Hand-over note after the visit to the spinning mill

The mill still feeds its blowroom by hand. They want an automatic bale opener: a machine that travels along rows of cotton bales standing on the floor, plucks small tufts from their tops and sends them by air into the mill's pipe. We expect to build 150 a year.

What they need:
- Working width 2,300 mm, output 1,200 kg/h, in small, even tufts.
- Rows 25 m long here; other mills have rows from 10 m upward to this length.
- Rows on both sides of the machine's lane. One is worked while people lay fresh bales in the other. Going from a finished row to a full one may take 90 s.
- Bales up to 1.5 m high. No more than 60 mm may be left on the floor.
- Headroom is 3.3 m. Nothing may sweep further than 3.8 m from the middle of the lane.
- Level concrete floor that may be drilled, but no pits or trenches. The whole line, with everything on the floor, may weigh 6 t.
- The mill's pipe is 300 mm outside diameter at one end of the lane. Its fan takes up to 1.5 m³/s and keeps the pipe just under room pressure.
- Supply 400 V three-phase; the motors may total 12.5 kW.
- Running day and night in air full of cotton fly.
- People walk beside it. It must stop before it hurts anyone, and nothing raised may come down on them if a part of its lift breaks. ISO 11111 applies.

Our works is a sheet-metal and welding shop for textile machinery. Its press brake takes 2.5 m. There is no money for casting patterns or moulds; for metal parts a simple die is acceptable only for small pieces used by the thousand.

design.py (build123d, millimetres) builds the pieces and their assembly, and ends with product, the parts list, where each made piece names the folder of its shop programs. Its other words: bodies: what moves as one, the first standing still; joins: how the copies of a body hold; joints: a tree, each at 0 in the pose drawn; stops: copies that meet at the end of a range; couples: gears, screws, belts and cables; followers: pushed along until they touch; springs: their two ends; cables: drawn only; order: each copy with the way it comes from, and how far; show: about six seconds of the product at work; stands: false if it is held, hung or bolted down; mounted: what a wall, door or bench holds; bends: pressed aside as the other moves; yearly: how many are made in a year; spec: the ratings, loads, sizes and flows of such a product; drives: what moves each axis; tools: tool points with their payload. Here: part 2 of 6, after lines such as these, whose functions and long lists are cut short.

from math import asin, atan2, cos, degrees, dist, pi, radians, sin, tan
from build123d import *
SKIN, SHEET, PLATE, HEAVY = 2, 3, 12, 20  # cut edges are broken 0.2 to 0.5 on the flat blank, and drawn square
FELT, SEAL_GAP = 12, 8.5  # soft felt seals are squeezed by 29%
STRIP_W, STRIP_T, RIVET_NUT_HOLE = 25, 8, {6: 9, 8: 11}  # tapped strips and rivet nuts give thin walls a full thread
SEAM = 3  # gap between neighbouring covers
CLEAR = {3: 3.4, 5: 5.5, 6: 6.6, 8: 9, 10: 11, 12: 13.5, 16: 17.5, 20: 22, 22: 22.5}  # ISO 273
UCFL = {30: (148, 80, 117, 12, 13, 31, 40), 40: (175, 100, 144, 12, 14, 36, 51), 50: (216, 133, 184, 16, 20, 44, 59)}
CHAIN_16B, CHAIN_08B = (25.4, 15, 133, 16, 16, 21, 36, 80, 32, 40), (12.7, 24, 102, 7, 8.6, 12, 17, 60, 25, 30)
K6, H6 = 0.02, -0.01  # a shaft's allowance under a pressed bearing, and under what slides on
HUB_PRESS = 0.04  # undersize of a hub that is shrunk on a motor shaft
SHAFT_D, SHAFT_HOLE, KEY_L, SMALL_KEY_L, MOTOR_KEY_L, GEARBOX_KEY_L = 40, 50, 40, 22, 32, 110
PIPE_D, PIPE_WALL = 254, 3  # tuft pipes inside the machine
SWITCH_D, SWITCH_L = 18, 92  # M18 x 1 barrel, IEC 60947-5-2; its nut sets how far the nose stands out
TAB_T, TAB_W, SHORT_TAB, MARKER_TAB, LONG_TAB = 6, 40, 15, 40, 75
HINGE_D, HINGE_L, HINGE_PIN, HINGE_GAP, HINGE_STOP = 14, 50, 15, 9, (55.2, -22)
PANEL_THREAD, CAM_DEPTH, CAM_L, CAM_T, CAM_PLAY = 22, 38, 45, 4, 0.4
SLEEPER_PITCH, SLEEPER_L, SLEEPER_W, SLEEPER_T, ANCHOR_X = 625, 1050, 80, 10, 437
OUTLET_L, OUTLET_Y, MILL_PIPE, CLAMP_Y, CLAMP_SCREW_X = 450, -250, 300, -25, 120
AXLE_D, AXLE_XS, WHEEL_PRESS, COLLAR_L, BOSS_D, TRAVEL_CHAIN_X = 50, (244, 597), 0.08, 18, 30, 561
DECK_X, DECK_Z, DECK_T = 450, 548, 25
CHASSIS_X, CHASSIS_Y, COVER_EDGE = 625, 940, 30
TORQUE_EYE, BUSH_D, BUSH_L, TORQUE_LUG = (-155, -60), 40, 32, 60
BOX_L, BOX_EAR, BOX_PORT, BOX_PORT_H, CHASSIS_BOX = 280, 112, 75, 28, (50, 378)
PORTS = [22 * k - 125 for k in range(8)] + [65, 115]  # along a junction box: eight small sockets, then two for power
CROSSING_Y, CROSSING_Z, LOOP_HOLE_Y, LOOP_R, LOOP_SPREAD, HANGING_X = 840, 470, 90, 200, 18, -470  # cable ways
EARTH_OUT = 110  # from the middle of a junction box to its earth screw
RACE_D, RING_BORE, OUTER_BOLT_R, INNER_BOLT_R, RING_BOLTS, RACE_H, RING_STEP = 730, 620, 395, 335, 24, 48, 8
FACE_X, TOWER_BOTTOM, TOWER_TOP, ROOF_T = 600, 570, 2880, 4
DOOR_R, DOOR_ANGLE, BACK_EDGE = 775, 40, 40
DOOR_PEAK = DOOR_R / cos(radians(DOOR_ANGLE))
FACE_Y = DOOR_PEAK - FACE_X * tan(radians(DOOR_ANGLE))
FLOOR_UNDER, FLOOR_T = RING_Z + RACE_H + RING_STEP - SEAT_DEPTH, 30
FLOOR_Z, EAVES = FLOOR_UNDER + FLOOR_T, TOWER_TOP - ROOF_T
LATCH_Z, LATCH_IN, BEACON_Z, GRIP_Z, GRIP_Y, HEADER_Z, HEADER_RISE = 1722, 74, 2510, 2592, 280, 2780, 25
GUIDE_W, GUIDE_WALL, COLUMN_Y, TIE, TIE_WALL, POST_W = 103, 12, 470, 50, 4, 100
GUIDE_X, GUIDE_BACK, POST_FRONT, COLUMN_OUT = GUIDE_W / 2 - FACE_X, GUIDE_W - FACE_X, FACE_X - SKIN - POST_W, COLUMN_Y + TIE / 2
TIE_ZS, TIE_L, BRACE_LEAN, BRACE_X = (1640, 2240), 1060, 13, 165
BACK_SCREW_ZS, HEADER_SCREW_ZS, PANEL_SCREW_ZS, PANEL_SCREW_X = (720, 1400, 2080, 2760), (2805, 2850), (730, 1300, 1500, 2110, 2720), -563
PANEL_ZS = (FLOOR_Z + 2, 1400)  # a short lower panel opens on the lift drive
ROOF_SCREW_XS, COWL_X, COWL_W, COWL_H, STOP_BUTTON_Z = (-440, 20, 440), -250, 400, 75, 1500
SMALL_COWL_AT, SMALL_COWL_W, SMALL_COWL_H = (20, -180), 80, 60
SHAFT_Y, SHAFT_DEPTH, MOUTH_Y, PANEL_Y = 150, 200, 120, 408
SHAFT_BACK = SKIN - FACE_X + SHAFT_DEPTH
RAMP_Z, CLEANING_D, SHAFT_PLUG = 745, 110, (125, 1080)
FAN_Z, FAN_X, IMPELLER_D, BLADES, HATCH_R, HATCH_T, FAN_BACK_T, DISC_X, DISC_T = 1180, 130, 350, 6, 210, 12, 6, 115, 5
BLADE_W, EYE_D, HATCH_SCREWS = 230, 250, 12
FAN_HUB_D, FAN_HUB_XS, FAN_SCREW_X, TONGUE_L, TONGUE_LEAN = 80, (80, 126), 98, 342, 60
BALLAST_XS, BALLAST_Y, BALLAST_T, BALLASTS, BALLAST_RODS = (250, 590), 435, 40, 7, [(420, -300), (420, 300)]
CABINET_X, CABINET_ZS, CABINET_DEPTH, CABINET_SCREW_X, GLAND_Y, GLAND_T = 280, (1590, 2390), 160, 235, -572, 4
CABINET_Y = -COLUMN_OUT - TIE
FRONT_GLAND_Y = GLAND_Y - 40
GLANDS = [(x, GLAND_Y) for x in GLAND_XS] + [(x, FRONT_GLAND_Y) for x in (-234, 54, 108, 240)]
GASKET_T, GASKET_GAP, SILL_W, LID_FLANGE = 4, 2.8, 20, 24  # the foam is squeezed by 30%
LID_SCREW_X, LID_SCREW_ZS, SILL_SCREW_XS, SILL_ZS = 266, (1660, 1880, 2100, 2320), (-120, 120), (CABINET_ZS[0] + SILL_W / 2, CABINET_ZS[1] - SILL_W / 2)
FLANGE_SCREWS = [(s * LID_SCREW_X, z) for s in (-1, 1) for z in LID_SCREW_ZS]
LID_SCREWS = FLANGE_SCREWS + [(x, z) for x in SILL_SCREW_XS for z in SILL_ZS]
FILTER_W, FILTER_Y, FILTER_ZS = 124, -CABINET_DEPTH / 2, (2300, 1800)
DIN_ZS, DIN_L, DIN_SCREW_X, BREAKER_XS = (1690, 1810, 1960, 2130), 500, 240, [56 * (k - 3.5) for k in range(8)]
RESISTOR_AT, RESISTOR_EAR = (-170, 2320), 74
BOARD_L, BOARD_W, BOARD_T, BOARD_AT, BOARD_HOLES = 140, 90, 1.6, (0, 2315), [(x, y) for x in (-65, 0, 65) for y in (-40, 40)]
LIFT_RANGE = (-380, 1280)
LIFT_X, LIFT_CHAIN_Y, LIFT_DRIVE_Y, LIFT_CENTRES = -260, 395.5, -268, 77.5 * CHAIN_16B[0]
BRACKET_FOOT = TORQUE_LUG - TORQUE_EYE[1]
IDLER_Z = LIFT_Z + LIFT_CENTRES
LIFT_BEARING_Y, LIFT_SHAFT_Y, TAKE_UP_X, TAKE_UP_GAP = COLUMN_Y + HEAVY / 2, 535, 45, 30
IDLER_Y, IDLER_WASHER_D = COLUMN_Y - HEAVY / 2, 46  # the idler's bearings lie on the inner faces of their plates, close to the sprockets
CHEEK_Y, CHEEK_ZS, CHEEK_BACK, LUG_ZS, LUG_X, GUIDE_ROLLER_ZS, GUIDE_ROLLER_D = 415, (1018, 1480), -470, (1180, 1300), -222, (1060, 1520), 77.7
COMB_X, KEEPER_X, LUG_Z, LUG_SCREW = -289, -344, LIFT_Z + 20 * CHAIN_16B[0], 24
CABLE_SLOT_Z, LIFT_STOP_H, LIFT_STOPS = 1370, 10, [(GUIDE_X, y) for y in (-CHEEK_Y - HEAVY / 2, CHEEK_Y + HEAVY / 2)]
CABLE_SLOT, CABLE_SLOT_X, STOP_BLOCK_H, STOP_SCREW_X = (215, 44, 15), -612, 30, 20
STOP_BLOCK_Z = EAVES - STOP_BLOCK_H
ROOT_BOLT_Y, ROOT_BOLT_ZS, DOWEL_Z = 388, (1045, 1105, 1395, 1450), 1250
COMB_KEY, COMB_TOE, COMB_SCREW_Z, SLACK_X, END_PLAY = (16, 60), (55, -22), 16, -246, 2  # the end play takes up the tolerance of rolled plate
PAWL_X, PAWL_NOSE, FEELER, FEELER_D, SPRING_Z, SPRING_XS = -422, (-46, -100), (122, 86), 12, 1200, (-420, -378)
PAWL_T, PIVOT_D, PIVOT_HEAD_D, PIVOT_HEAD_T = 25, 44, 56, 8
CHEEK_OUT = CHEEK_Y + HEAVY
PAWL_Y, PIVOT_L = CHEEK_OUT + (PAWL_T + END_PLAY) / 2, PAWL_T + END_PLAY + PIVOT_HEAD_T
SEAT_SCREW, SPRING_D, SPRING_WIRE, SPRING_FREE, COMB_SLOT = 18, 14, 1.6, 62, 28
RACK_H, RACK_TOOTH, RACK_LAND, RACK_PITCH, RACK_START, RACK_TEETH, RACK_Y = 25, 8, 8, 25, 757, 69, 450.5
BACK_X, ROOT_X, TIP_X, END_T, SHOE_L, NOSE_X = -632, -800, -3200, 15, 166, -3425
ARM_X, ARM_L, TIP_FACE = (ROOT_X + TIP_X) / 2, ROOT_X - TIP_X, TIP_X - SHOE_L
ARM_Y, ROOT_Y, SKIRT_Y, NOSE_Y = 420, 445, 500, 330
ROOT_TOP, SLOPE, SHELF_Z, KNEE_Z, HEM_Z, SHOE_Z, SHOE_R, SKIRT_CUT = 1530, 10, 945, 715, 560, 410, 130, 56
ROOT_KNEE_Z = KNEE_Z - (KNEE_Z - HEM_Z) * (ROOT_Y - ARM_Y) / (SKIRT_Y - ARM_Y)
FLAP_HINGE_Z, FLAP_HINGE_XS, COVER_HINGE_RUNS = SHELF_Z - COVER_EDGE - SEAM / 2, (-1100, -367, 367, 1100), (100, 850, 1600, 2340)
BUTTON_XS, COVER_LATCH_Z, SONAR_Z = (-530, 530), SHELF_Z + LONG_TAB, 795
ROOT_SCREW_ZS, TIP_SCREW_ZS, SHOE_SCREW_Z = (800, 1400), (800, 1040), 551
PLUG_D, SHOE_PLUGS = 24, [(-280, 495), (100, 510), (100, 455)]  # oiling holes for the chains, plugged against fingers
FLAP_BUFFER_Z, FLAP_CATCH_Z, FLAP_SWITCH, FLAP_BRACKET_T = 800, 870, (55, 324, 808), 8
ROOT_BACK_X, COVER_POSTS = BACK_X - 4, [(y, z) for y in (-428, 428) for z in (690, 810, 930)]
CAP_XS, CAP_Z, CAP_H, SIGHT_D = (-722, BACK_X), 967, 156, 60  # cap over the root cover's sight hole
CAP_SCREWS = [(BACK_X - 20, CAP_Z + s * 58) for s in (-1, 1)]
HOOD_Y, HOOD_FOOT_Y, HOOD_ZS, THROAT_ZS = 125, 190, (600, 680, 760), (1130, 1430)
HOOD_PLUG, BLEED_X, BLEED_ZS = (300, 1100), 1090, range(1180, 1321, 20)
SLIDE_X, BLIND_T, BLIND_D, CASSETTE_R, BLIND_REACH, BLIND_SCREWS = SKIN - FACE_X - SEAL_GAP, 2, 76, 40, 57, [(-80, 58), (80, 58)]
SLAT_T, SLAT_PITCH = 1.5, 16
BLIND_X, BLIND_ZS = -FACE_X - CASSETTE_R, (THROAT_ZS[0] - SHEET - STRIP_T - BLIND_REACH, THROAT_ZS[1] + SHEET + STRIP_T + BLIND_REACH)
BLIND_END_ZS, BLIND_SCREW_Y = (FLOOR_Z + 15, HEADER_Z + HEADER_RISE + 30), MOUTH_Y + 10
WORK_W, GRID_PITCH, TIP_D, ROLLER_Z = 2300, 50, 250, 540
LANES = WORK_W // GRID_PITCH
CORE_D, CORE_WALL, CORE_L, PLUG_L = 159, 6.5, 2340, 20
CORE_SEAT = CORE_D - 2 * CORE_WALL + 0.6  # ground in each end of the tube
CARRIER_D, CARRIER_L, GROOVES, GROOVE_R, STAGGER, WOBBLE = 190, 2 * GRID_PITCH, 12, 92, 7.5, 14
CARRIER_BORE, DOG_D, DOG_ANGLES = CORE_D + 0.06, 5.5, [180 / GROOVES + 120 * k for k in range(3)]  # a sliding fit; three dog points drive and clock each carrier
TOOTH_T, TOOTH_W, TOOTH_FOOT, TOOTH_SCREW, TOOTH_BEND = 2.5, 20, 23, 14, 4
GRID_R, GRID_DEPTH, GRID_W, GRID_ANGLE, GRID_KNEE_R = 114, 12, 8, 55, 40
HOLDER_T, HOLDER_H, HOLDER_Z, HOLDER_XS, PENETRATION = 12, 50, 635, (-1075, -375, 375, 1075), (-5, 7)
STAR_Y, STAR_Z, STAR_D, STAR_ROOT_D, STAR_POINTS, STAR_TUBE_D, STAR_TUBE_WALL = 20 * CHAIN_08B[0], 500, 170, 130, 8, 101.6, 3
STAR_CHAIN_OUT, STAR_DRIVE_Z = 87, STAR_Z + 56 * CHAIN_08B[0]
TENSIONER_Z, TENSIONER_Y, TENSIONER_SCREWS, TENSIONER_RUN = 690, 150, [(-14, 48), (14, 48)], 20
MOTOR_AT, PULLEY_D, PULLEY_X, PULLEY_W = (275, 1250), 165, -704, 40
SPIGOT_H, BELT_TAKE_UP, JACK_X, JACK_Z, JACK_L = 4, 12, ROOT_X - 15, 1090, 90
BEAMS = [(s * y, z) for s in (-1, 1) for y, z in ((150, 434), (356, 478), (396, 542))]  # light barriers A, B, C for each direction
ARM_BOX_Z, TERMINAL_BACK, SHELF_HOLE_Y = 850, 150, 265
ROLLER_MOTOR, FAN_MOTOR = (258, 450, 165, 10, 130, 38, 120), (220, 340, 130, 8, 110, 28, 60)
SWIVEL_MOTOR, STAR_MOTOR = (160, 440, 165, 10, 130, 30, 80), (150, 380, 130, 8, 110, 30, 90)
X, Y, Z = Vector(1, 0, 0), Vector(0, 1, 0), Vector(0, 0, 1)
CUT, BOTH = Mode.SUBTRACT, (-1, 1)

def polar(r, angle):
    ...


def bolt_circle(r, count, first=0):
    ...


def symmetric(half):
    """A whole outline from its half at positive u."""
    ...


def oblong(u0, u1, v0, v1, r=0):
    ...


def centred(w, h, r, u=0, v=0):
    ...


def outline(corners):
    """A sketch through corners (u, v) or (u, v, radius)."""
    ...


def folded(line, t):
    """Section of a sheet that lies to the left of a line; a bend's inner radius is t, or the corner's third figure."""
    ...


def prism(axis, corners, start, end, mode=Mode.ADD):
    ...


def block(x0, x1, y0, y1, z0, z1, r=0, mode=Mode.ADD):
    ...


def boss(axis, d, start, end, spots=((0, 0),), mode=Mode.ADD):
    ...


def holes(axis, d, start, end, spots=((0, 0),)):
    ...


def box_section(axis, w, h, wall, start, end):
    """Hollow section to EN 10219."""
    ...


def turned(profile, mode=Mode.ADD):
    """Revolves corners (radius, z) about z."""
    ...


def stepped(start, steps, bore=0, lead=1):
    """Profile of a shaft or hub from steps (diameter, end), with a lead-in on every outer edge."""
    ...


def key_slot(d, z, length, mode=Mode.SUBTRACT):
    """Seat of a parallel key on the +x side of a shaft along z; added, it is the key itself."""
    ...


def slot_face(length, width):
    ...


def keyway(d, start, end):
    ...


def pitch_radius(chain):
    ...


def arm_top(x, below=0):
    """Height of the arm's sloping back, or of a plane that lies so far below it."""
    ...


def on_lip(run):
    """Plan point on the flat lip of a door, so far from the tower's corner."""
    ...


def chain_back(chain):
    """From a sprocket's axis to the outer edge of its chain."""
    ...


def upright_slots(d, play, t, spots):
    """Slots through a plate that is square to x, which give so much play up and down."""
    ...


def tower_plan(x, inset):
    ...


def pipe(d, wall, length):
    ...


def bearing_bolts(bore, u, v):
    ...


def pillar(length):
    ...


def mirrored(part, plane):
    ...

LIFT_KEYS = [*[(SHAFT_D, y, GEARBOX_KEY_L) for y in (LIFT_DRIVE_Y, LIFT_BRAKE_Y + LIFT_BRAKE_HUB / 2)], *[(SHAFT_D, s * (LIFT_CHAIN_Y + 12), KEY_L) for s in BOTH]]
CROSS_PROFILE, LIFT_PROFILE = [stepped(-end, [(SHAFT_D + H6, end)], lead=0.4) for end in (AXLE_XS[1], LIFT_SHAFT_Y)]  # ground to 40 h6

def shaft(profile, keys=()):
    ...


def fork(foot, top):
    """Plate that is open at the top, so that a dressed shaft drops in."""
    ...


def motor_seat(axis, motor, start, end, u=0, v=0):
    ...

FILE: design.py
BRACE_L = (EAVES - TIE - FLOOR_Z) / cos(radians(BRACE_LEAN))


def make_brace():
    rise = TIE * tan(radians(BRACE_LEAN))
    with BuildPart() as p:
        box_section("z", TIE, TIE, TIE_WALL, -BRACE_L, BRACE_L)
        prism("y", [(-TIE, rise - BRACE_L / 2), (TIE, -rise - BRACE_L / 2), (TIE, BRACE_L / 2 - rise), (-TIE, BRACE_L / 2 + rise)], -TIE, TIE, Mode.INTERSECT)
        holes("x", 5, 0, TIE / 2)  # vent
    return p.part


def make_suction_shaft():
    """Upright duct; the arm's throat slides along its slot."""
    with BuildPart() as p:
        prism("z", folded([(0, -MOUTH_Y), (0, -SHAFT_Y), (SHAFT_DEPTH, -SHAFT_Y), (SHAFT_DEPTH, SHAFT_Y), (0, SHAFT_Y), (0, MOUTH_Y)], SHEET), FLOOR_Z, EAVES)
        holes("x", PIPE_D - 2 * PIPE_WALL, SHAFT_DEPTH - SHEET, SHAFT_DEPTH, [(0, FAN_Z)])
        holes("x", RIVET_NUT_HOLE[6], 0, SHEET, symmetric([(BLIND_SCREW_Y, z) for z in BLIND_END_ZS]))
        holes("y", CLEANING_D, SHAFT_Y - SHEET, SHAFT_Y, [SHAFT_PLUG])
    return p.part


RAMP_RUN = Vector(SHAFT_DEPTH - 4 * SHEET, 0, FAN_Z - PIPE_D / 2 - RAMP_Z)


def make_shaft_ramp():
    """Sloping floor that leads the tufts from the arm's lowest place up to the fan"""
    with BuildPart() as p:
        block(0, round(RAMP_RUN.length), SHEET - SHAFT_Y, SHAFT_Y - SHEET, -SHEET, 0, r=8)
    return p.part


def blind(length):
    """The length that lies on the shaft, from its screws to its reel; the slats behind the cloth bridge the slot against the suction."""
    with BuildPart() as p:
        block(-BLIND_T / 2, BLIND_T / 2, 2 - SHAFT_Y, SHAFT_Y - 2, -12, length + 10)
        with Locations(*[(BLIND_T / 2, 0, z) for z in range(SLAT_PITCH, length, SLAT_PITCH)]):
            Box(2 * SLAT_T, 2 * SHAFT_Y, 0.5, mode=CUT)
        holes("x", CLEAR[6], -BLIND_T, BLIND_T, symmetric([(BLIND_SCREW_Y, 0)]))
    return p.part


def make_lower_blind():
    return blind(BLIND_ZS[0] - BLIND_END_ZS[0])


def make_upper_blind():
    return blind(BLIND_END_ZS[1] - BLIND_ZS[1])


def face_panel(z0, z1):
    prism("z", folded([(20, PANEL_Y), (0, PANEL_Y), (0, SHAFT_Y + STRIP_T), (52, SHAFT_Y + STRIP_T)], SKIN), z0, z1)
    holes("y", CLEAR[6], SHAFT_Y, SHAFT_Y + STRIP_T + SKIN, [(PANEL_SCREW_X + FACE_X, z) for z in PANEL_SCREW_ZS if z0 < z < z1])


def make_lower_panel():
    with BuildPart() as p:
        face_panel(*PANEL_ZS)
    return p.part


def make_face_panel_right():
    with BuildPart() as p:
        face_panel(PANEL_ZS[1] + SEAM, EAVES - SEAM)
        prism("x", oblong(GRIP_Y - 55, GRIP_Y + 55, GRIP_Z - 20, GRIP_Z + 20), 0, SKIN, CUT)
    return p.part


def make_face_panel_left():
    return mirrored(make_face_panel_right(), Plane.XZ)


def make_header():
    with BuildPart() as p:
        with BuildSketch(Plane.YZ):
            with BuildLine():
                ThreePointArc((-FACE_Y, HEADER_Z), (0, HEADER_Z + HEADER_RISE), (FACE_Y, HEADER_Z))
                Polyline((FACE_Y, HEADER_Z), (FACE_Y, TOWER_TOP), (-FACE_Y, TOWER_TOP), (-FACE_Y, HEADER_Z))
            make_face()
        extrude(amount=-SHEET)
        holes("x", CLEAR[6], -SHEET, 0, symmetric([(BLIND_SCREW_Y, BLIND_END_ZS[1]), *[(COLUMN_Y, z) for z in HEADER_SCREW_ZS]]))
    return p.part


def make_back_panel():
    """With cooling slots behind the fan motor, and cut away to pass over the lock's jaws"""
    x, y = on_lip(BACK_EDGE)
    with BuildPart() as p:
        prism("z", folded([(x, -y), (FACE_X, -FACE_Y), (FACE_X, FACE_Y), (x, y)], SKIN), TOWER_BOTTOM, EAVES)
        holes("x", CLEAR[6], FACE_X - SKIN, FACE_X, symmetric([(COLUMN_Y, z) for z in BACK_SCREW_ZS]))
        holes("x", CLEAR[PANEL_THREAD], FACE_X - SKIN, FACE_X, [(0, STOP_BUTTON_Z)])
        prism("x", symmetric([(470, DECK_Z), (435, FLOOR_UNDER)]), FACE_X - SKIN, FACE_X, CUT)
        for z in range(FAN_Z - 105, FAN_Z + 106, 30):
            prism("x", oblong(-150, 150, z - 4, z + 4, 3), FACE_X - SKIN, FACE_X, CUT)
    return p.part


def lip_plane(run, z, side=1):
    """On the front lip of the door at that side of y: z outward, x down."""
    x, y = on_lip(run)
    return Plane((-x, side * y, z), -Z, (-sin(radians(DOOR_ANGLE)), side * cos(radians(DOOR_ANGLE)), 0))


def make_door_right():
    with BuildPart() as p:
        prism("z", folded([on_lip(BACK_EDGE + HINGE_GAP), (0, DOOR_PEAK, DOOR_R - SKIN), (-FACE_X, FACE_Y)], SKIN), TOWER_BOTTOM, EAVES - SEAM)
        holes("y", CLEAR[PANEL_THREAD], DOOR_R - 10, DOOR_R, [(0, BEACON_Z)])
        with Locations(lip_plane(LATCH_IN, LATCH_Z)):
            Hole(CLEAR[PANEL_THREAD] / 2, SKIN)
    return p.part


def make_door_left():
    return mirrored(make_door_right(), Plane.XZ)


def make_door_rib():
    with BuildPart() as p:
        with BuildSketch():
            Circle(DOOR_R - SKIN - 0.2)
            Circle(DOOR_R - 35, mode=CUT)
            Polygon((0, 0), polar(2 * DOOR_R, 92 - DOOR_ANGLE), polar(2 * DOOR_R, 88 + DOOR_ANGLE), align=None, mode=Mode.INTERSECT)
        extrude(amount=SHEET)
    return p.part


def make_roof():
    with BuildPart() as p:
        prism("z", tower_plan(FACE_X, 0), 0, ROOF_T)
        holes("z", CLEAR[8], 0, ROOF_T, [(x, s * COLUMN_Y) for s in BOTH for x in ROOF_SCREW_XS])
        holes("z", 30, 0, ROOF_T, [(LIFT_X + t * TAKE_UP_X, s * COLUMN_Y) for s in BOTH for t in BOTH])
        holes("z", 250, 0, ROOF_T, [(COWL_X, 0)])  # lets the motors' warm air out
        holes("z", SMALL_COWL_W - 20, 0, ROOF_T, [SMALL_COWL_AT])
    return p.part


def cowl(w, h, foot):
    with BuildPart() as p:
        prism("x", folded(symmetric([(-w / 2 - foot, 0), (-w / 2, 0), (-w / 2, h)]), SKIN), -w / 2, w / 2)
    return p.part


def make_roof_cowl():
    return cowl(COWL_W, COWL_H, 25)


def make_small_cowl():
    return cowl(SMALL_COWL_W, SMALL_COWL_H, 15)


def scroll_side(t, hole):
    foot = FLOOR_Z - FAN_Z
    prism("x", [(-160, foot), (170, foot), (370, -280, 300), (370, 330, 340), (-300, 330, 300), (-300, -280, 200)], 0, t)
    holes("x", hole, 0, t)


def make_scroll_front():
    with BuildPart() as p:
        scroll_side(FAN_BACK_T, PIPE_D - 2 * PIPE_WALL)
    return p.part


def make_scroll_back():
    with BuildPart() as p:
        scroll_side(FAN_BACK_T, IMPELLER_D + 16)
        holes("x", 6, 0, FAN_BACK_T, bolt_circle(HATCH_R, HATCH_SCREWS))
    return p.part


def make_scroll_wrap():
    with BuildPart() as p:
        prism("x", folded([(40, -250), (-275, -250, 235), (-275, 305, 280), (345, 305, 325), (345, -260, 340), (FAN_X, FLOOR_Z - FAN_Z + 2)], SHEET), -FAN_X, FAN_X)
    return p.part


def make_scroll_tongue():
    with BuildPart() as p:
        block(-FAN_X, FAN_X, 0, TONGUE_L, 0, SHEET)
    return p.part


def make_fan_inlet():
    return pipe(PIPE_D, PIPE_WALL, -FAN_X - FAN_BACK_T - SHAFT_BACK)


def make_fan_hatch():
    with BuildPart() as p:
        boss("x", 2 * HATCH_R + 36, 0, HATCH_T)
        holes("x", CLEAR[6], 0, HATCH_T, bolt_circle(HATCH_R, HATCH_SCREWS))
        motor_seat("x", FAN_MOTOR, 0, HATCH_T)
    return p.part


FAN_HUB_PROFILE = stepped(FAN_HUB_XS[0], [(FAN_HUB_D, FAN_HUB_XS[1])], FAN_MOTOR[5] - HUB_PRESS)


def make_fan_hub():
    with BuildPart() as p:
        turned(FAN_HUB_PROFILE)
        keyway(FAN_MOTOR[5], *FAN_HUB_XS)
        holes("y", 8, 0, FAN_HUB_D, [(0, FAN_SCREW_X)])
    return p.part


def make_fan_disc():
    with BuildPart() as p:
        boss("z", IMPELLER_D, 0, DISC_T)
        holes("z", FAN_HUB_D + 0.3, 0, DISC_T)
    return p.part


def make_fan_blade():
    """Radial blade, swept back at the eye so that tufts slide off."""
    with BuildPart() as p:
        prism("z", [(0, 55), (0, IMPELLER_D / 2 - 1), (-BLADE_W, IMPELLER_D / 2 - 1), (-BLADE_W, EYE_D / 2), (-50, 55, 20)], -DISC_T / 2, DISC_T / 2)
    return p.part


def make_fan_shroud():
    """Ties the blades' free ends against their own spin."""
    return pipe(IMPELLER_D, (IMPELLER_D - EYE_D) / 2, DISC_T)


def make_ballast_plate():
    with BuildPart() as p:
        block(*BALLAST_XS, -BALLAST_Y, BALLAST_Y, 0, BALLAST_T, r=20)
        holes("z", 2 * INNER_BOLT_R + 50, 0, BALLAST_T)  # leaves the tower bolts free for their torque check
        holes("z", 24, 0, BALLAST_T, BALLAST_RODS)
    return p.part


def make_cabinet():
    with BuildPart() as p:
        prism("z", folded(symmetric([(CABINET_X - LID_FLANGE, -CABINET_DEPTH), (CABINET_X, -CABINET_DEPTH), (CABINET_X, 0)]), SKIN), *CABINET_ZS)
        holes("y", CLEAR[8], -SKIN, 0, symmetric([(CABINET_SCREW_X, z) for z in TIE_ZS]) + [(0, TIE_ZS[0])])
        holes("y", CLEAR[5], -SKIN, 0, symmetric([(DIN_SCREW_X, z) for z in DIN_ZS]) + [(RESISTOR_AT[0] + s * RESISTOR_EAR, RESISTOR_AT[1]) for s in BOTH])
        holes("y", 4.2, -SKIN, 0, [(BOARD_AT[0] + x, BOARD_AT[1] + z) for x, z in BOARD_HOLES])
        holes("y", CLEAR[5], -CABINET_DEPTH, SKIN - CABINET_DEPTH, FLANGE_SCREWS)
        for s, z in zip(BOTH, FILTER_ZS):
            prism("x", oblong(FILTER_Y - FILTER_W / 2, FILTER_Y + FILTER_W / 2, z - FILTER_W / 2, z + FILTER_W / 2), s * CABINET_X, s * (CABINET_X - SKIN), CUT)
    return p.part


def make_cabinet_top():
    with BuildPart() as p:
        block(-CABINET_X, CABINET_X, -CABINET_DEPTH, 0, 0, GLAND_T, r=2 * SKIN)
    return p.part


def make_gland_plate():
    with BuildPart() as p:
        add(make_cabinet_top())
        holes("z", 25, 0, GLAND_T, [(x, y - CABINET_Y) for x, y in GLANDS])
        holes("z", 32, 0, GLAND_T, [(LOOP_R, FRONT_GLAND_Y - CABINET_Y)])
    return p.part


def tapped_strip(zs, d=6, w=STRIP_W, t=STRIP_T, end=30):
    with BuildPart() as p:
        block(-w / 2, w / 2, 0, t, min(zs) - end, max(zs) + end)
        holes("y", d, 0, t, [(0, z) for z in zs])
    return p.part


def make_lid_strip():
    return tapped_strip(LID_SCREW_ZS, 5, 16, TAB_T)


def make_cabinet_sill():
    """Carries the gasket's face across the top and the foot of the opening."""
    return tapped_strip(SILL_SCREW_XS, 5, SILL_W, STRIP_T, CABINET_X - LID_FLANGE - SILL_SCREW_XS[1])


def make_panel_strip():
    return tapped_strip(PANEL_SCREW_ZS)


def make_clamp_strip():
    return tapped_strip((-CLAMP_SCREW_X, CLAMP_SCREW_X))


def make_reel_strip():
    return tapped_strip([y for y, _ in BLIND_SCREWS])


def make_cabinet_lid():
    with BuildPart() as p:
        prism("y", oblong(-CABINET_X, CABINET_X, CABINET_ZS[0] - GLAND_T, CABINET_ZS[1] + GLAND_T, 5), -SKIN, 0)
        holes("y", CLEAR[5], -SKIN, 0, LID_SCREWS)
        holes("y", 6, -SKIN, 0, [(0, TIE_ZS[0])])  # earth stud
    return p.part


def make_control_board():
    with BuildPart() as p:
        block(-BOARD_L / 2, BOARD_L / 2, -BOARD_W / 2, BOARD_W / 2, 0, BOARD_T)
        holes("z", 3.2, 0, BOARD_T, BOARD_HOLES)
    return p.part


# ---------------------------------------------------------------- lift pieces
def make_lift_shaft():
    return shaft(LIFT_PROFILE, LIFT_KEYS)


IDLER_KEYS = [(SHAFT_D, s * (LIFT_CHAIN_Y - 12), KEY_L) for s in BOTH]


def make_idler_shaft():
    with BuildPart() as p:
        add(shaft(stepped(-IDLER_Y, [(SHAFT_D + H6, IDLER_Y)], lead=0.4), IDLER_KEYS))
        for s in BOTH:
            holes("z", 12, s * IDLER_Y, s * (IDLER_Y - 28))
    return p.part


def make_idler_washer():
    """Closes each end of the idler shaft, which ties the two hanging take-up plates together."""
    return pipe(IDLER_WASHER_D, (IDLER_WASHER_D - CLEAR[12]) / 2, TAB_T)


def make_shaft_bracket():
    with BuildPart() as p:
        prism("z", fork(BRACKET_FOOT, 45), -PLATE, 0)
        holes("z", 12, -PLATE, 0, bearing_bolts(SHAFT_D, 0, 0))
    return p.part


TAKE_UP_FOOT = round(EAVES - TIE - TAKE_UP_GAP - IDLER_Z)


def make_take_up_plate():
    """Hangs on two draw screws, which tension the lift chain."""
    with BuildPart() as p:
        prism("z", fork(TAKE_UP_FOOT, 45), -HEAVY, 0)
        holes("z", 12, -HEAVY, 0, bearing_bolts(SHAFT_D, 0, 0))
        holes("y", 12, -TAKE_UP_FOOT, 55 - TAKE_UP_FOOT, symmetric([(TAKE_UP_X, -HEAVY / 2)]))
    return p.part


def make_slide_cheek():
    front, (z0, z1), ear = ROOT_X + END_T + HEAVY, CHEEK_ZS, STOP_BLOCK_Z - LIFT_STOP_H - LIFT_RANGE[1]
    with BuildPart() as p:
        prism("y", [(front, z0), (CHEEK_BACK, z0, 20), (CHEEK_BACK, LUG_ZS[0], 10), (LUG_X, LUG_ZS[0], 10), (LUG_X, LUG_ZS[1], 10),
                    (CHEEK_BACK, LUG_ZS[1], 10), (CHEEK_BACK, ear, 20), (10 - FACE_X, ear, 20), (10 - FACE_X, z1, 10), (front, z1)], -HEAVY / 2, HEAVY / 2)
        prism("y", centred(*CABLE_SLOT, CABLE_SLOT_X, CABLE_SLOT_Z), -HEAVY, HEAVY, CUT)
        holes("y", 24, -HEAVY, HEAVY, [(GUIDE_X, z) for z in GUIDE_ROLLER_ZS])
        prism("y", centred(COMB_KEY[0] + 0.2, COMB_KEY[1] + 0.2, 0, COMB_X, LUG_Z), -HEAVY, HEAVY, CUT)
        holes("y", 20.5, -HEAVY, HEAVY, [(PAWL_X, LUG_Z)])
        holes("y", 12, -HEAVY, HEAVY, [(KEEPER_X, LUG_Z + s * LUG_SCREW) for s in BOTH] + [(SPRING_XS[1] + SEAT_SCREW, SPRING_Z)])
    return p.part


def make_slide_pad():
    with BuildPart() as p:
        prism("x", oblong(-26, 52, *CHEEK_ZS, 5), -HEAVY / 2, HEAVY / 2)
        holes("x", 16, -HEAVY, HEAVY, [(0, z) for z in ROOT_BOLT_ZS])
        holes("x", 12, -HEAVY, HEAVY, [(0, DOWEL_Z)])
    return p.part


def mouth_frame(y, t):
    with BuildPart() as p:
        prism("x", oblong(-y, y, THROAT_ZS[0] - 25, THROAT_ZS[1] + 25), 0, t)
        prism("x", oblong(-MOUTH_Y, MOUTH_Y, *THROAT_ZS, 6), 0, t, CUT)
    return p.part


def make_slide_plate():
    with BuildPart() as p:
        add(mouth_frame(CHEEK_Y, PLATE))
        for s in BOTH:
            prism("x", centred(16, CABLE_SLOT[1] + 12, 4, s * CHEEK_Y, CABLE_SLOT_Z), 0, PLATE, CUT)
    return p.part


def make_mouth_seal():
    return mouth_frame(SHAFT_Y - 4, FELT)


def make_catch_comb():
    """Three teeth stand between a lift chain's rollers. The taut chain draws it up against its key, and with it the pawl's feeler."""
    pitch, _, tip_d, _, roller, height = CHAIN_16B[:6]
    half, top, (w, h), (toe_x, toe_z) = (pitch - roller) / 2, FEELER[1] - FEELER_D / 2, COMB_KEY, COMB_TOE
    root, tip = LIFT_X - pitch_radius(CHAIN_16B) + height / 2 + 0.5 - COMB_X, LIFT_X - tip_d / 2 - COMB_X
    teeth = [(x, k * pitch + z) for k in (1, 0, -1) for x, z in ((root, half), (tip + 4, half), (tip, 3), (tip, -3), (tip + 4, -half), (root, -half))]
    with BuildPart() as p:
        prism("y", [(toe_x, -46, 5), (toe_x, toe_z, 3), (20, toe_z, 5), (20, top, 3), (root, top), *teeth, (root, -46)], -END_T / 2, END_T / 2)
        prism("y", oblong(-w / 2 - 0.4, w / 2 + 0.4, -h / 2, h / 2 + COMB_SLOT), -END_T, END_T, CUT)
    return p.part


COMB_KEY_OUT = PLATE + END_T + END_PLAY


def make_comb_key():
    """Welded through a cheek; half the arm hangs on it."""
    with BuildPart() as p:
        prism("y", centred(*COMB_KEY, 0), -COMB_KEY_OUT, HEAVY)
        holes("y", 8, -COMB_KEY_OUT, 20 - COMB_KEY_OUT, [(0, s * COMB_SCREW_Z) for s in BOTH])
    return p.part


def make_comb_cover():
    with BuildPart() as p:
        prism("y", centred(36, COMB_KEY[1], 5), -TAB_T, 0)
        holes("y", CLEAR[8], -TAB_T, 0, [(0, s * COMB_SCREW_Z) for s in BOTH])
    return p.part


def make_comb_spacer():
    with BuildPart() as p:
        prism("y", centred(40, 88, 5), -PLATE, 0)
        prism("y", centred(COMB_KEY[0] + 0.4, COMB_KEY[1] + 0.4, 0), -PLATE, 0, CUT)
    return p.part


def make_chain_keeper():
    """Backs the chain, so that it can't leave the comb."""
    with BuildPart() as p:
        block(-12, 12, -14, 14, -44, 44)
        holes("y", CLEAR[12], -14, 14, [(0, s * LUG_SCREW) for s in BOTH])
    return p.part


def make_catch_rack():
    """A falling arm crushes one ledge of each rack by about 2.5, which takes up its energy."""
    teeth = [c for k in range(RACK_TEETH) for c in ((RACK_H, k * RACK_PITCH - 5), (RACK_H, k * RACK_PITCH), (RACK_H - RACK_TOOTH, k * RACK_PITCH), (RACK_H - RACK_TOOTH, k * RACK_PITCH + RACK_LAND))]
    end = (RACK_TEETH - 1) * RACK_PITCH + RACK_LAND
    with BuildPart() as p:
        prism("y", [(0, -20), (RACK_H - RACK_TOOTH, -20), *teeth, (0, end)], -PAWL_T / 2, PAWL_T / 2)
    return p.part


def make_catch_pawl():
    """Its feeler rests on the catch comb; if the chain slackens, the spring throws the nose into the rack."""
    (x, z), (u, v), seat, half = PAWL_NOSE, FEELER, SPRING_XS[0] - PAWL_X, PAWL_T / 2
    with BuildPart() as p:
        prism("y", [(x, z), (x + 24, z + 3), (seat, -75), (seat, -45), (34, -24, 20), (u + 28, v + 2, 15), (u - 4, v + 30, 15), (-42, 28, 30), (x + 14, z + 22), (x, z + 3)], -half, half)
        holes("y", PIVOT_D + 0.4, -half, half)
        holes("y", FEELER_D, -half, half, [FEELER])
        holes("x", 5, seat - 13, seat, [(0, SPRING_Z - LUG_Z)])
    return p.part


PIVOT_PROFILE = stepped(0, [(PIVOT_D, PAWL_T + END_PLAY), (PIVOT_HEAD_D, PIVOT_L)])


def make_pawl_pivot():
    """An M20 screw draws it against the cheek, while a pin spanner holds its head."""
    with BuildPart() as p:
        turned(PIVOT_PROFILE)
        holes("z", 20, 0, PIVOT_L)
        holes("z", 6, PIVOT_L - 6, PIVOT_L, symmetric([(17, 0)]))
    return p.part


def make_spring_seat():
    with BuildPart() as p:
        block(-10, 35, 0, 25, -15, 15)
        holes("y", CLEAR[12], 0, 25, [(SEAT_SCREW, 0)])
        holes("x", 15, -10, 0, [(PAWL_Y - CHEEK_OUT, 0)])
    return p.part


def make_catch_spring():
    return pipe(SPRING_D, SPRING_WIRE, SPRING_XS[1] - SPRING_XS[0])


# ---------------------------------------------------------------- arm pieces
def end_plate(y, knee_z, top, screw_zs):
    """Bearing plate inside the covers, slotted from below for the three rollers."""
    foot = SHOE_Z + SKIN + 0.2
    half = [(31, ROLLER_Z + 31, 30), (31, foot, 3), (STAR_Y - 21, foot, 3), (STAR_Y - 21, STAR_Z + 21, 20), (STAR_Y + 21, STAR_Z + 21, 20), (STAR_Y + 21, foot, 3),
            (ARM_Y - SKIN, foot, SHOE_R), (ARM_Y - SKIN, HEM_Z + 1), (SKIRT_Y - 4, HEM_Z + 1), (y - SKIN, knee_z - 3), (y - SKIN, top)]
    prism("x", symmetric(half), 0, END_T)
    holes("x", 16, 0, END_T, bearing_bolts(50, 0, ROLLER_Z))
    holes("x", 12, 0, END_T, symmetric(bearing_bolts(30, STAR_Y, STAR_Z)))
    for s in BOTH:
        holes("y", 6, s * (y - SKIN), s * (y - 16), [(END_T / 2, z) for z in screw_zs])
        holes("y", 6, s * (ARM_Y - SKIN), s * (ARM_Y - 16), [(END_T / 2, SHOE_SCREW_Z)])

def make_root_plate():
    with BuildPart() as p:
        end_plate(ROOT_Y, ROOT_KNEE_Z, ROOT_TOP - 2.5, ROOT_SCREW_ZS)
        prism("x", oblong(-HOOD_Y, HOOD_Y, *THROAT_ZS, 8), 0, END_T, CUT)
        for s in BOTH:
            prism("x", oblong(s * 160, s * 320, 795, 925, 20), 0, END_T, CUT)
        upright_slots(SHAFT_HOLE, BELT_TAKE_UP, END_T, [MOTOR_AT])
        upright_slots(CLEAR[ROLLER_MOTOR[3]], BELT_TAKE_UP, END_T, [(MOTOR_AT[0] + u, MOTOR_AT[1] + v) for u, v in bolt_circle(ROLLER_MOTOR[2] / 2, 4, 45)])
        holes("x", 8, 0, END_T, [(EARTH_OUT, ARM_BOX_Z + PORTS[9]), *[(chain_back(CHAIN_08B) - STAR_Y + v, TENSIONER_Z + u) for u, v in TENSIONER_SCREWS]])
        motor_seat("x", STAR_MOTOR, 0, END_T, -STAR_Y, STAR_DRIVE_Z)
        holes("x", CLEAR[16], 0, END_T, symmetric([(ROOT_BOLT_Y, z) for z in ROOT_BOLT_ZS]))
        holes("x", 12.1, 0, END_T, symmetric([(ROOT_BOLT_Y, DOWEL_Z)]))
        holes("x", SWITCH_D, 0, END_T, BEAMS)
        holes("x", 6, 0, END_T, [(0, ARM_BOX_Z + s * BOX_EAR) for s in BOTH])
    return p.part


def make_motor_shim():
    """Takes the motor's spigot, so that the motor slides in its slots."""
    with BuildPart() as p:
        boss("z", ROLLER_MOTOR[2] + 30, 0, SPIGOT_H)
        motor_seat("z", ROLLER_MOTOR, 0, SPIGOT_H)
    return p.part


def make_jack_block():
    """Its screw lifts a motor or a bearing, and so tensions belts or chain."""
    with BuildPart() as p:
        block(JACK_X - ROOT_X, ROOT_X - JACK_X, -20, 20, 0, HEAVY)
        holes("z", 12, 0, HEAVY)
    return p.part


def make_cover_post():
    return pillar(ROOT_BACK_X - SKIN - ROOT_X - END_T)


def make_tip_plate():
    with BuildPart() as p:
        end_plate(ARM_Y, KNEE_Z, arm_top(TIP_X - END_T, SKIN + 0.2), TIP_SCREW_ZS)
        holes("x", 6, 0, END_T, BEAMS)
        holes("x", 8, 0, END_T, [(TENSIONER_Y + u, STAR_Z + chain_back(CHAIN_08B) + v) for u, v in TENSIONER_SCREWS])
        for s in BOTH:
            for zs in ((745, SHELF_Z - 25), (SHELF_Z + 20, 1070)):
                prism("x", oblong(s * 165, s * 385, *zs, 20), 0, END_T, CUT)
    return p.part


def hood_wall():
    """Side of the suction hood, and web of the arm; its slots set the teeth 0 to 12 through the grid"""
    low, high = PENETRATION
    with BuildPart() as p:
        prism("x", folded([(HOOD_Y, ROOT_TOP), (HOOD_Y, HOOD_ZS[2]), (HOOD_FOOT_Y, HOOD_ZS[1]), (HOOD_FOOT_Y, HOOD_ZS[0])], SHEET), -ARM_L / 2, ARM_L / 2)
        prism("y", [(-ARM_L / 2, arm_top(TIP_X, SHEET)), (ARM_L / 2, arm_top(ROOT_X, SHEET)), (ARM_L / 2, ROOT_TOP), (-ARM_L / 2, ROOT_TOP)], 0, ARM_Y, CUT)
        with BuildSketch(Plane.XZ):
            with Locations(*[(x, HOLDER_Z + (low + high) / 2) for x in HOLDER_XS]):
                SlotCenterToCenter(high - low, CLEAR[10], rotation=90)
        extrude(amount=-ARM_Y, mode=CUT)
        holes("y", CLEANING_D, 0, ARM_Y, [HOOD_PLUG])
    return p.part


def make_hood_wall_right():
    """Through its slots the fan draws 0.05 m3/s of cooling air from the tip plate's windows past the roller motor"""
    with BuildPart() as p:
        add(hood_wall())
        for z in BLEED_ZS:
            prism("y", centred(80, 8, 3, BLEED_X, z), 0, ARM_Y, CUT)
    return p.part


def make_hood_wall_left():
    return mirrored(hood_wall(), Plane.XZ)


def make_arm_shelf():
    with BuildPart() as p:
        prism("x", folded([(ARM_Y, -COVER_EDGE), (ARM_Y, 0), (HOOD_Y + SHEET, 0)], SHEET), -ARM_L / 2, ARM_L / 2)
        holes("z", 70, -SHEET, 0, symmetric([(ARM_L / 2 - TERMINAL_BACK, SHELF_HOLE_Y)]))
    return p.part


def cover_stops():
    """A screw below the top hinge keeps each side cover from sliding down off its pins."""
    return [Pos(-COVER_HINGE_RUNS[0] - HINGE_STOP[0], s * ARM_Y, HINGE_STOP[1]) * Rot(-90 * s, 0, 0) for s in BOTH]


def make_arm_back():
    """x runs up the slope to the root plate."""
    length = ARM_L / cos(radians(SLOPE))
    with BuildPart() as p:
        prism("x", folded(symmetric([(ARM_Y, -COVER_EDGE), (ARM_Y, 0)]), SHEET), -length, -8)
        block(-length, -0.6, 9 - ARM_Y, ARM_Y - 9, -SHEET, 0)
        with Locations(*cover_stops()):
            Hole(RIVET_NUT_HOLE[6] / 2, SHEET)
    return p.part


def make_throat_half():
    half = (THROAT_ZS[1] - THROAT_ZS[0]) / 2
    with BuildPart() as p:
        prism("x", folded(symmetric([(-HOOD_Y, 0), (-HOOD_Y, half)]), SHEET), 0, SLIDE_X - PLATE - ROOT_X - END_T - 0.5)
    return p.part


def make_side_cover_right():
    """Its upper corner at the tip is eased, to clear the tip cover when it lies open"""
    x, foot = ARM_L / 2 - 2 * SEAM, SHELF_Z + 5
    edge = [(u, arm_top(ARM_X + u, COVER_EDGE + HINGE_GAP + drop)) for u, drop in ((-x, 60), (14 - x, 0), (x, 0))]
    with BuildPart() as p:
        prism("x", folded([(ARM_Y - 16, foot), (ARM_Y, foot), (ARM_Y, ROOT_TOP)], SKIN), HINGE_PIN - x, x)
        block(-x, x, ARM_Y - SKIN, ARM_Y, foot + 6, ROOT_TOP)
        prism("y", [*edge, (x, ROOT_TOP), (-x, ROOT_TOP)], 0, ARM_Y, CUT)
        holes("y", CLEAR[PANEL_THREAD], ARM_Y - SKIN, ARM_Y, [(u, COVER_LATCH_Z) for u in BUTTON_XS])
    return p.part


def make_side_cover_left():
    return mirrored(make_side_cover_right(), Plane.XZ)


def skirted(y, knee_z, top):
    return folded([(SKIRT_Y, HEM_Z), (y, knee_z), (y, top)], SKIN)


def make_flap():
    """Yields to an obstacle and trips its switch."""
    with BuildPart() as p:
        prism("x", skirted(ARM_Y, KNEE_Z, SHELF_Z - COVER_EDGE - HINGE_GAP), 2 * SEAM - ARM_L / 2, ARM_L / 2 - 2 * SEAM)
        holes("y", CLEAR[PANEL_THREAD], ARM_Y - SKIN, ARM_Y, [(x, SONAR_Z) for x in BUTTON_XS])
    return p.part


def make_flap_bracket():
    with BuildPart() as p:
        prism("y", symmetric([(40, FLAP_BUFFER_Z - 30, 10), (40, SHELF_Z - SHEET)]), 0, FLAP_BRACKET_T)
        holes("y", 8, 0, FLAP_BRACKET_T, [(0, FLAP_BUFFER_Z)])
    return p.part


def end_cover_side(x0, x1, y, knee_z, screw_x, screw_zs):
    prism("x", skirted(y, knee_z, arm_top(x1)), x0, x1)
    prism("y", [(x0, arm_top(x0, SKIN)), (x1, arm_top(x1, SKIN)), (x1, arm_top(x1)), (x0, arm_top(x1))], 0, y, CUT)
    holes("y", CLEAR[6], y - SKIN, y, [(screw_x, z) for z in screw_zs])


def make_root_side_right():
    with BuildPart() as p:
        end_cover_side(ROOT_X, BACK_X, ROOT_Y, ROOT_KNEE_Z, ROOT_X + END_T / 2, ROOT_SCREW_ZS)
    return p.part


def make_root_side_left():
    with BuildPart() as p:
        mirror(make_root_side_right(), about=Plane.XZ)
        holes("y", SIGHT_D, -ROOT_Y, 0, [(sum(CAP_XS) / 2, CAP_Z)])  # on the star chain
        holes("y", 6.4, -ROOT_Y, 0, CAP_SCREWS)
    return p.part


def make_root_cap():
    (x0, x1), z0, z1 = CAP_XS, CAP_Z - CAP_H / 2, CAP_Z + CAP_H / 2
    with BuildPart() as p:
        prism("y", [(x0, z0, 70), (x1, z0, 5), (x1, z1, 5), (x0, z1, 70)], -SHEET, 0)
        holes("y", CLEAR[5], -SHEET, 0, CAP_SCREWS)
    return p.part


def make_root_lid():
    with BuildPart() as p:
        block(0, round((BACK_X - ROOT_X) / cos(radians(SLOPE))) - 1, -ROOT_Y, ROOT_Y, -SKIN, 0)
    return p.part


def make_root_back():
    with BuildPart() as p:
        prism("x", symmetric([(SKIRT_Y - 3, HEM_Z + 1), (ROOT_Y - SKIN, ROOT_KNEE_Z - 1), (ROOT_Y - SKIN, CHEEK_ZS[0] - 10)]), -SKIN, 0)
        holes("x", CLEAR[6], -SKIN, 0, COVER_POSTS)
    return p.part


def make_tip_side_right():
    skirt = Plane((TIP_FACE, SKIRT_Y, HEM_Z), X, (0, HEM_Z - KNEE_Z, ARM_Y - SKIRT_Y))
    with BuildPart() as p:
        end_cover_side(TIP_FACE, TIP_X, ARM_Y, KNEE_Z, TIP_X - END_T / 2, TIP_SCREW_ZS)
        extrude(skirt * outline([(0, 0), (SKIRT_CUT, 0), (0, dist((SKIRT_Y, HEM_Z), (ARM_Y, KNEE_Z)) - 2)]), amount=2 * SKIN, both=True, mode=CUT)
    return p.part


def make_tip_side_left():
    return mirrored(make_tip_side_right(), Plane.XZ)


def make_tip_corner():
    with BuildPart() as p:
        prism("y", [(0, 0), (round(dist((0, ARM_Y), (SKIRT_CUT, SKIRT_Y))), 0), (3, KNEE_Z - HEM_Z - 5), (0, KNEE_Z - HEM_Z - 5)], -SKIN / 2, SKIN / 2)
    return p.part


def nose_corners(z0, z1):
    for s in BOTH:
        prism("z", [(TIP_FACE - 5, s * ARM_Y), (NOSE_X, s * NOSE_Y), (NOSE_X, s * ARM_Y)], z0, z1, CUT)


def make_tip_face():
    with BuildPart() as p:
        prism("y", folded([(NOSE_X, SHELF_Z), (TIP_FACE, SHELF_Z), (TIP_FACE, HEM_Z)], SKIN), SKIN - ARM_Y, ARM_Y - SKIN)
        nose_corners(SHELF_Z, SHELF_Z + SKIN)
    return p.part


def make_nose_band():
    with BuildPart() as p:
        prism("z", folded([(TIP_FACE - SKIN, ARM_Y), (NOSE_X, NOSE_Y), (NOSE_X, -NOSE_Y), (TIP_FACE - SKIN, -ARM_Y)], SKIN), SHELF_Z + SKIN, arm_top(TIP_FACE) - SKIN)
    return p.part


def make_tip_lid():
    with BuildPart() as p:
        prism("y", folded([(TIP_X - 1, arm_top(TIP_X - 1)), (TIP_FACE, arm_top(TIP_FACE)), (NOSE_X, arm_top(TIP_FACE))], SKIN), -ARM_Y, ARM_Y)
        nose_corners(SHELF_Z, ROOT_TOP)
    return p.part


def make_shoe_pan():
    with BuildPart() as p:
        prism("x", folded(symmetric([(-ARM_Y, HEM_Z), (-ARM_Y, SHOE_Z, SHOE_R - SKIN)]), SKIN), 0, SHOE_L)
        holes("y", CLEAR[6], -ARM_Y, ARM_Y, [(END_T / 2, SHOE_SCREW_Z)])
    return p.part


def make_shoe_end():
    with BuildPart() as p:
        prism("x", symmetric([(ARM_Y - SKIN, SHOE_Z + SKIN, SHOE_R - 1), (ARM_Y - SKIN, HEM_Z)]), SHOE_L - SKIN, SHOE_L)
        holes("x", PLUG_D, 0, SHOE_L, SHOE_PLUGS)
    return p.part


def carrier_seats():
    """From the roller's middle."""
    return [Pos(0, 0, (k + 0.5) * CARRIER_L - WORK_W / 2) * Rot(0, 0, k * (180 + STAGGER)) for k in range(LANES // 2)]


def make_roller_core():
    """With its journals welded in, it is ground true to their bearing seats."""
    with BuildPart() as p:
        add(pipe(CORE_D, CORE_WALL, CORE_L))
        for z in (0, CORE_L - PLUG_L):
            holes("z", CORE_SEAT, z, z + PLUG_L)
        with Locations(*[Pos(0, 0, CORE_L / 2) * seat * Rot(0, 0, a) * Plane.YZ.offset(CORE_D / 2).location for seat in carrier_seats() for a in DOG_ANGLES]):
            Hole(DOG_D / 2 + 0.05, 2 * CORE_WALL)
    return p.part


def journal(plug_d, steps):
    """Plug and flange for a roller's tube; z = 0 is the inner face of the bearing plate."""
    end = (CORE_L - ARM_L) / 2
    return stepped(end - PLUG_L, [(plug_d, end), (round(plug_d) + 3, end + 10), *steps])


DRIVE_JOURNAL = journal(CORE_SEAT - 0.04, [(58, END_T), (50 + K6, PULLEY_X - PULLEY_W / 2 - ROOT_X), (38, 150)])
TIP_JOURNAL = journal(CORE_SEAT - 0.04, [(58, END_T), (50 + K6, END_T + UCFL[50][6])])
STAR_JOURNAL = journal(STAR_TUBE_D - 2 * STAR_TUBE_WALL - 0.4, [(38, END_T), (30 + K6, STAR_CHAIN_OUT + 7)])
DRIVE_KEY, STAR_KEY = (38, 110, 56), (30, STAR_CHAIN_OUT - 10, SMALL_KEY_L)


def make_drive_journal():
    return shaft(DRIVE_JOURNAL, [DRIVE_KEY])


def make_tip_journal():
    return shaft(TIP_JOURNAL)


def make_star_journal():
    return shaft(STAR_JOURNAL, [STAR_KEY])


def carrier_section():
    """Twelve grooves, each of which keeps one tooth from turning."""
    w = TOOTH_W / 2 + 0.2
    corners = [(CARRIER_D / 2, -w), (GROOVE_R, -w), (GROOVE_R, w), (CARRIER_D / 2, w)]
    return [tuple(Vector(*c).rotate(Axis.Z, 360 * k / GROOVES))[:2] for k in range(GROOVES) for c in corners]


def tooth_seats():
    """Two slanted rings of six teeth a carrier; each sweeps the gap between two grid bars."""
    return [Rot(0, 0, a) * Pos(GROOVE_R, 0, side * GRID_PITCH / 2 + round(WOBBLE * cos(radians(a)))) * Plane((0, 0, 0), -side * Z, X).location
            for k in range(GROOVES) for a, side in [(360 * k / GROOVES, BOTH[k % 2])]]


def make_tooth_carrier():
    with BuildPart() as p:
        prism("z", carrier_section(), -CARRIER_L / 2, CARRIER_L / 2)
        holes("z", CARRIER_BORE, -CARRIER_L / 2, CARRIER_L / 2)
        with Locations(*[seat * Pos(TOOTH_SCREW, 0, 0) for seat in tooth_seats()]):
            Hole(3, 20)
        with Locations(*[Rot(0, 0, a) * Plane.YZ.offset(GROOVE_R).location for a in DOG_ANGLES]):
            Hole(4, 20)
    return p.part


def make_double_tooth():
    """A point at each side, so that it plucks in both directions."""
    w, high = TOOTH_W / 2, TIP_D / 2 - GROOVE_R - 1
    with BuildPart() as p:
        prism("y", folded([(-TOOTH_T / 2, 12), (-TOOTH_T / 2, 0, TOOTH_BEND), (TOOTH_FOOT, 0)], TOOTH_T), -w, w)
        prism("x", [(-w, 12), (w, 12), (17, high), (0, high - 5), (-17, high)], -TOOTH_T / 2, TOOTH_T / 2)
        holes("z", CLEAR[6], 0, TOOTH_T, [(TOOTH_SCREW, 0)])
    return p.part


def grid_line():
    """Outer edge of a grid bar, about the roller's axis."""
    y, low = HOOD_FOOT_Y - HOLDER_T, -(GRID_R + GRID_DEPTH / 2) / cos(radians(GRID_ANGLE))
    knee, top = (low + y * tan(radians(GRID_ANGLE)), GRID_KNEE_R - GRID_DEPTH / 2), HOLDER_Z + 10 - ROLLER_Z
    return [(-y, top), (-y, *knee), (0, low, GRID_R - GRID_DEPTH / 2), (y, *knee), (y, top)]


def make_grid_bar():
    with BuildPart() as p:
        prism("x", folded(grid_line(), GRID_DEPTH), -GRID_W / 2, GRID_W / 2)
    return p.part


def make_grid_holder():
    with BuildPart() as p:
        block(-CORE_L / 2, CORE_L / 2, -HOLDER_T, 0, -HOLDER_H / 2, HOLDER_H / 2)
        holes("y", 10, -HOLDER_T, 0, [(x, 0) for x in HOLDER_XS])
    return p.part


def make_star_tube():
    return pipe(STAR_TUBE_D, STAR_TUBE_WALL, CORE_L)


def star_corners():
    return [(*polar((STAR_ROOT_D if k % 2 else STAR_D) / 2, 180 * k / STAR_POINTS), 2) for k in range(2 * STAR_POINTS)]


def make_star():
    with BuildPart() as p:
        prism("z", star_corners(), -SHEET / 2, SHEET / 2)
        holes("z", STAR_TUBE_D + 0.3, -SHEET, SHEET)
    return p.part


# ---------------------------------------------------------------- standard parts
CAP_HEADS = {5: (8.5, 4), 6: (10, 5), 8: (13, 6), 10: (16, 8), 12: (18, 10), 16: (24, 14), 20: (30, 17)}  # ISO 4762: head, key
BUTTON_HEADS = {3: (5.7, 2), 5: (9.5, 3), 6: (10.5, 4), 8: (14, 5), 10: (17.5, 6)}  # ISO 7380
HEX_HEADS = {6: (10, 4), 10: (16, 6.4), 12: (18, 7.5), 16: (24, 10)}  # ISO 4017: flats, height


def hexagon(flats):
    return bolt_circle(flats / 2 / cos(pi / 6), 6)


def shank(d, length, top=0):
    return [(0, -length), (d / 2 - d / 10, -length), (d / 2, d / 10 - length), (d / 2, top)]


def make_cap_screw(d, length):
    head, key = CAP_HEADS[d]
    with BuildPart() as p:
        turned([*shank(d, length), (head / 2, 0), (head / 2, d), (0, d)])
        prism("z", hexagon(key), 0.45 * d, d, CUT)
    return p.part


def make_button_screw(d, length):
    head, key = BUTTON_HEADS[d]
    with BuildPart() as p:
        turned([*shank(d, length), (head / 2, 0), (head / 2, 0.18 * d), (0.65 * key, 0.55 * d), (0, 0.55 * d)])
        prism("z", hexagon(key), 0.22 * d, d, CUT)
    return p.part


def make_tower_bolt():
    with BuildPart() as p:
        turned([*shank(16, 55, -8.8), (16.8, 0), (0, 0)])
        prism("z", hexagon(10), -5, 0, CUT)
    return p.part


def make_hex_bolt(d, length):
    flats, height = HEX_HEADS[d]
    with BuildPart() as p:
        turned([*shank(d, length), (0, 0)])
        prism("z", hexagon(flats), 0, height)
    return p.part


def make_set_screw(d=8, length=12):
    with BuildPart() as p:
        turned([*shank(d, length), (0, 0)])
        prism("z", hexagon(d / 2), -0.39 * length, 0, CUT)
    return p.part


def make_dog_screw():
    with BuildPart() as p:
        add(make_set_screw())
        boss("z", DOG_D, -16, -12)
    return p.part


def make_clinch_nut():
    with BuildPart() as p:
        turned([(2.5, -0.9), (3.2, -0.9), (3.2, 0), (4.35, 0), (4.35, 2), (2.5, 2)])
    return p.part


def make_earth_stud():
    return shaft([(0, 0), (3, 0), (3, 11.4), (2.4, 12), (0, 12)])


def make_washer(bore, d, t):
    return pipe(d, (d - bore) / 2, t)


def make_collar():
    with BuildPart() as p:
        turned(stepped(0, [(63, COLLAR_L)], SHAFT_D))
        holes("y", 10, 0, 40, [(0, COLLAR_L / 2)])
    return p.part


def make_hook_nut():
    with BuildPart() as p:
        prism("z", hexagon(18), 0, 10.8)
        boss("z", 16, 10.8, 14.4)
        holes("z", 12, 0, 14.4)
    return p.part


def make_rivet_nut(d):
    """Its flush head and the bulge behind the wall are left off"""
    return pipe(RIVET_NUT_HOLE[d], (RIVET_NUT_HOLE[d] - d) / 2, -8 - d)


def make_nut(d, flats, height):
    with BuildPart() as p:
        prism("z", hexagon(flats), 0, height)
        holes("z", d, 0, height)
    return p.part


def make_floor_anchor():
    with BuildPart() as p:
        turned([*shank(12, SLEEPER_T), (12, 0), (12, 2), (0, 2)])  # the length in the concrete is left off
        prism("z", hexagon(18), 2, 10)
    return p.part


def make_dowel(length):
    return shaft(stepped(0, [(12, length)], lead=1.2))


def make_key(d, length):
    with BuildPart() as p:
        key_slot(d, 0, length, Mode.ADD)
    return p.part


def make_standoff():
    return pipe(4.2, 0.6, 10)


# ---------------------------------------------------------------- bought drive parts
def make_bearing_housing(bore):
    length, width, spacing, bolt, foot, high, _ = UCFL[bore]
    r = bore / 2 + 4.8
    with BuildPart() as p:
        prism("z", symmetric([(width / 4, -0.42 * width), (length / 2, -12, 12), (length / 2, 12, 12), (width / 4, 0.42 * width)]), 0, foot)
        turned([(0, 0), (width / 2, 0), (width / 2 - 3, high, 4), (0, high)])
        turned([(0, 0), (r, 0), (r, 10), (r + 12, 10), (r + 12, 26), (r, 26), (r, high), (0, high)], CUT)
        holes("z", CLEAR[bolt], 0, foot, bearing_bolts(bore, 0, 0))
    return p.part


def insert_screws(bore):
    """Places of an insert's two set screws, on the shaft's surface."""
    return [Rot(0, 0, a) * Pos(0, 0, UCFL[bore][6] - 7) * Plane.YZ.offset(bore / 2).location for a in (30, 150)]


def make_bearing_insert(bore, locked=False):
    ring = bore + 9.5
    with BuildPart() as p:
        turned(stepped(0, [(ring, 10.05), (ring + 24, 25.95), (ring, UCFL[bore][6])], bore))
        if locked:
            with Locations(*insert_screws(bore)):
                Hole(4, 8)
    return p.part


def make_torque_bush():
    """Outer sleeve, rubber, and a longer inner sleeve that the bolt clamps."""
    half = BUSH_L / 2
    return shaft(stepped(-half, [(28, 2 - half), (BUSH_D + 0.06, half - 2), (28, half)], 16.2, lead=0.5))


def make_chain_tensioner():
    """Polyethylene shoe on a slotted bracket; y = 0 is the back of the chain."""
    out = STAR_CHAIN_OUT - END_T
    with BuildPart() as p:
        block(-26, 26, 12, 80, 0, 5, r=4)
        block(-26, 26, 12, 18, 0, out + 11)
        prism("z", symmetric([(18, 0, 20), (30, 5), (30, 12)]), out - 11, out + 11)
        extrude([Pos(u, v + TENSIONER_RUN / 2) * slot_face(CLEAR[8] + TENSIONER_RUN, CLEAR[8]) for u, v in TENSIONER_SCREWS], amount=5, dir=Z, mode=CUT)
    return p.part


def hub_bore(bore, start, end, screw_z):
    holes("z", bore, start, end)
    keyway(bore, start, end)
    holes("y", 8, 0, 60, [(0, screw_z)])


def make_sprocket(chain):
    _, teeth, tip_d, width, roller, _, _, hub_d, hub_h, bore = chain
    r, step = pitch_radius(chain), 360 / teeth
    flanks = ((r - roller / 2, -0.14), (r - 1, -0.33), (tip_d / 2, -0.42), (tip_d / 2, -0.58), (r - 1, -0.67), (r - roller / 2, -0.86))
    with BuildPart() as p:
        prism("z", [polar(radius, step * (a - k)) for k in range(teeth) for radius, a in flanks], -width / 2, width / 2)
        boss("z", hub_d, 0, hub_h)
        hub_bore(bore, -width / 2, hub_h, hub_h - 10)
    return p.part


def loop_face(r, centres):
    return Pos(0, centres / 2) * slot_face(centres + 2 * r, 2 * r)
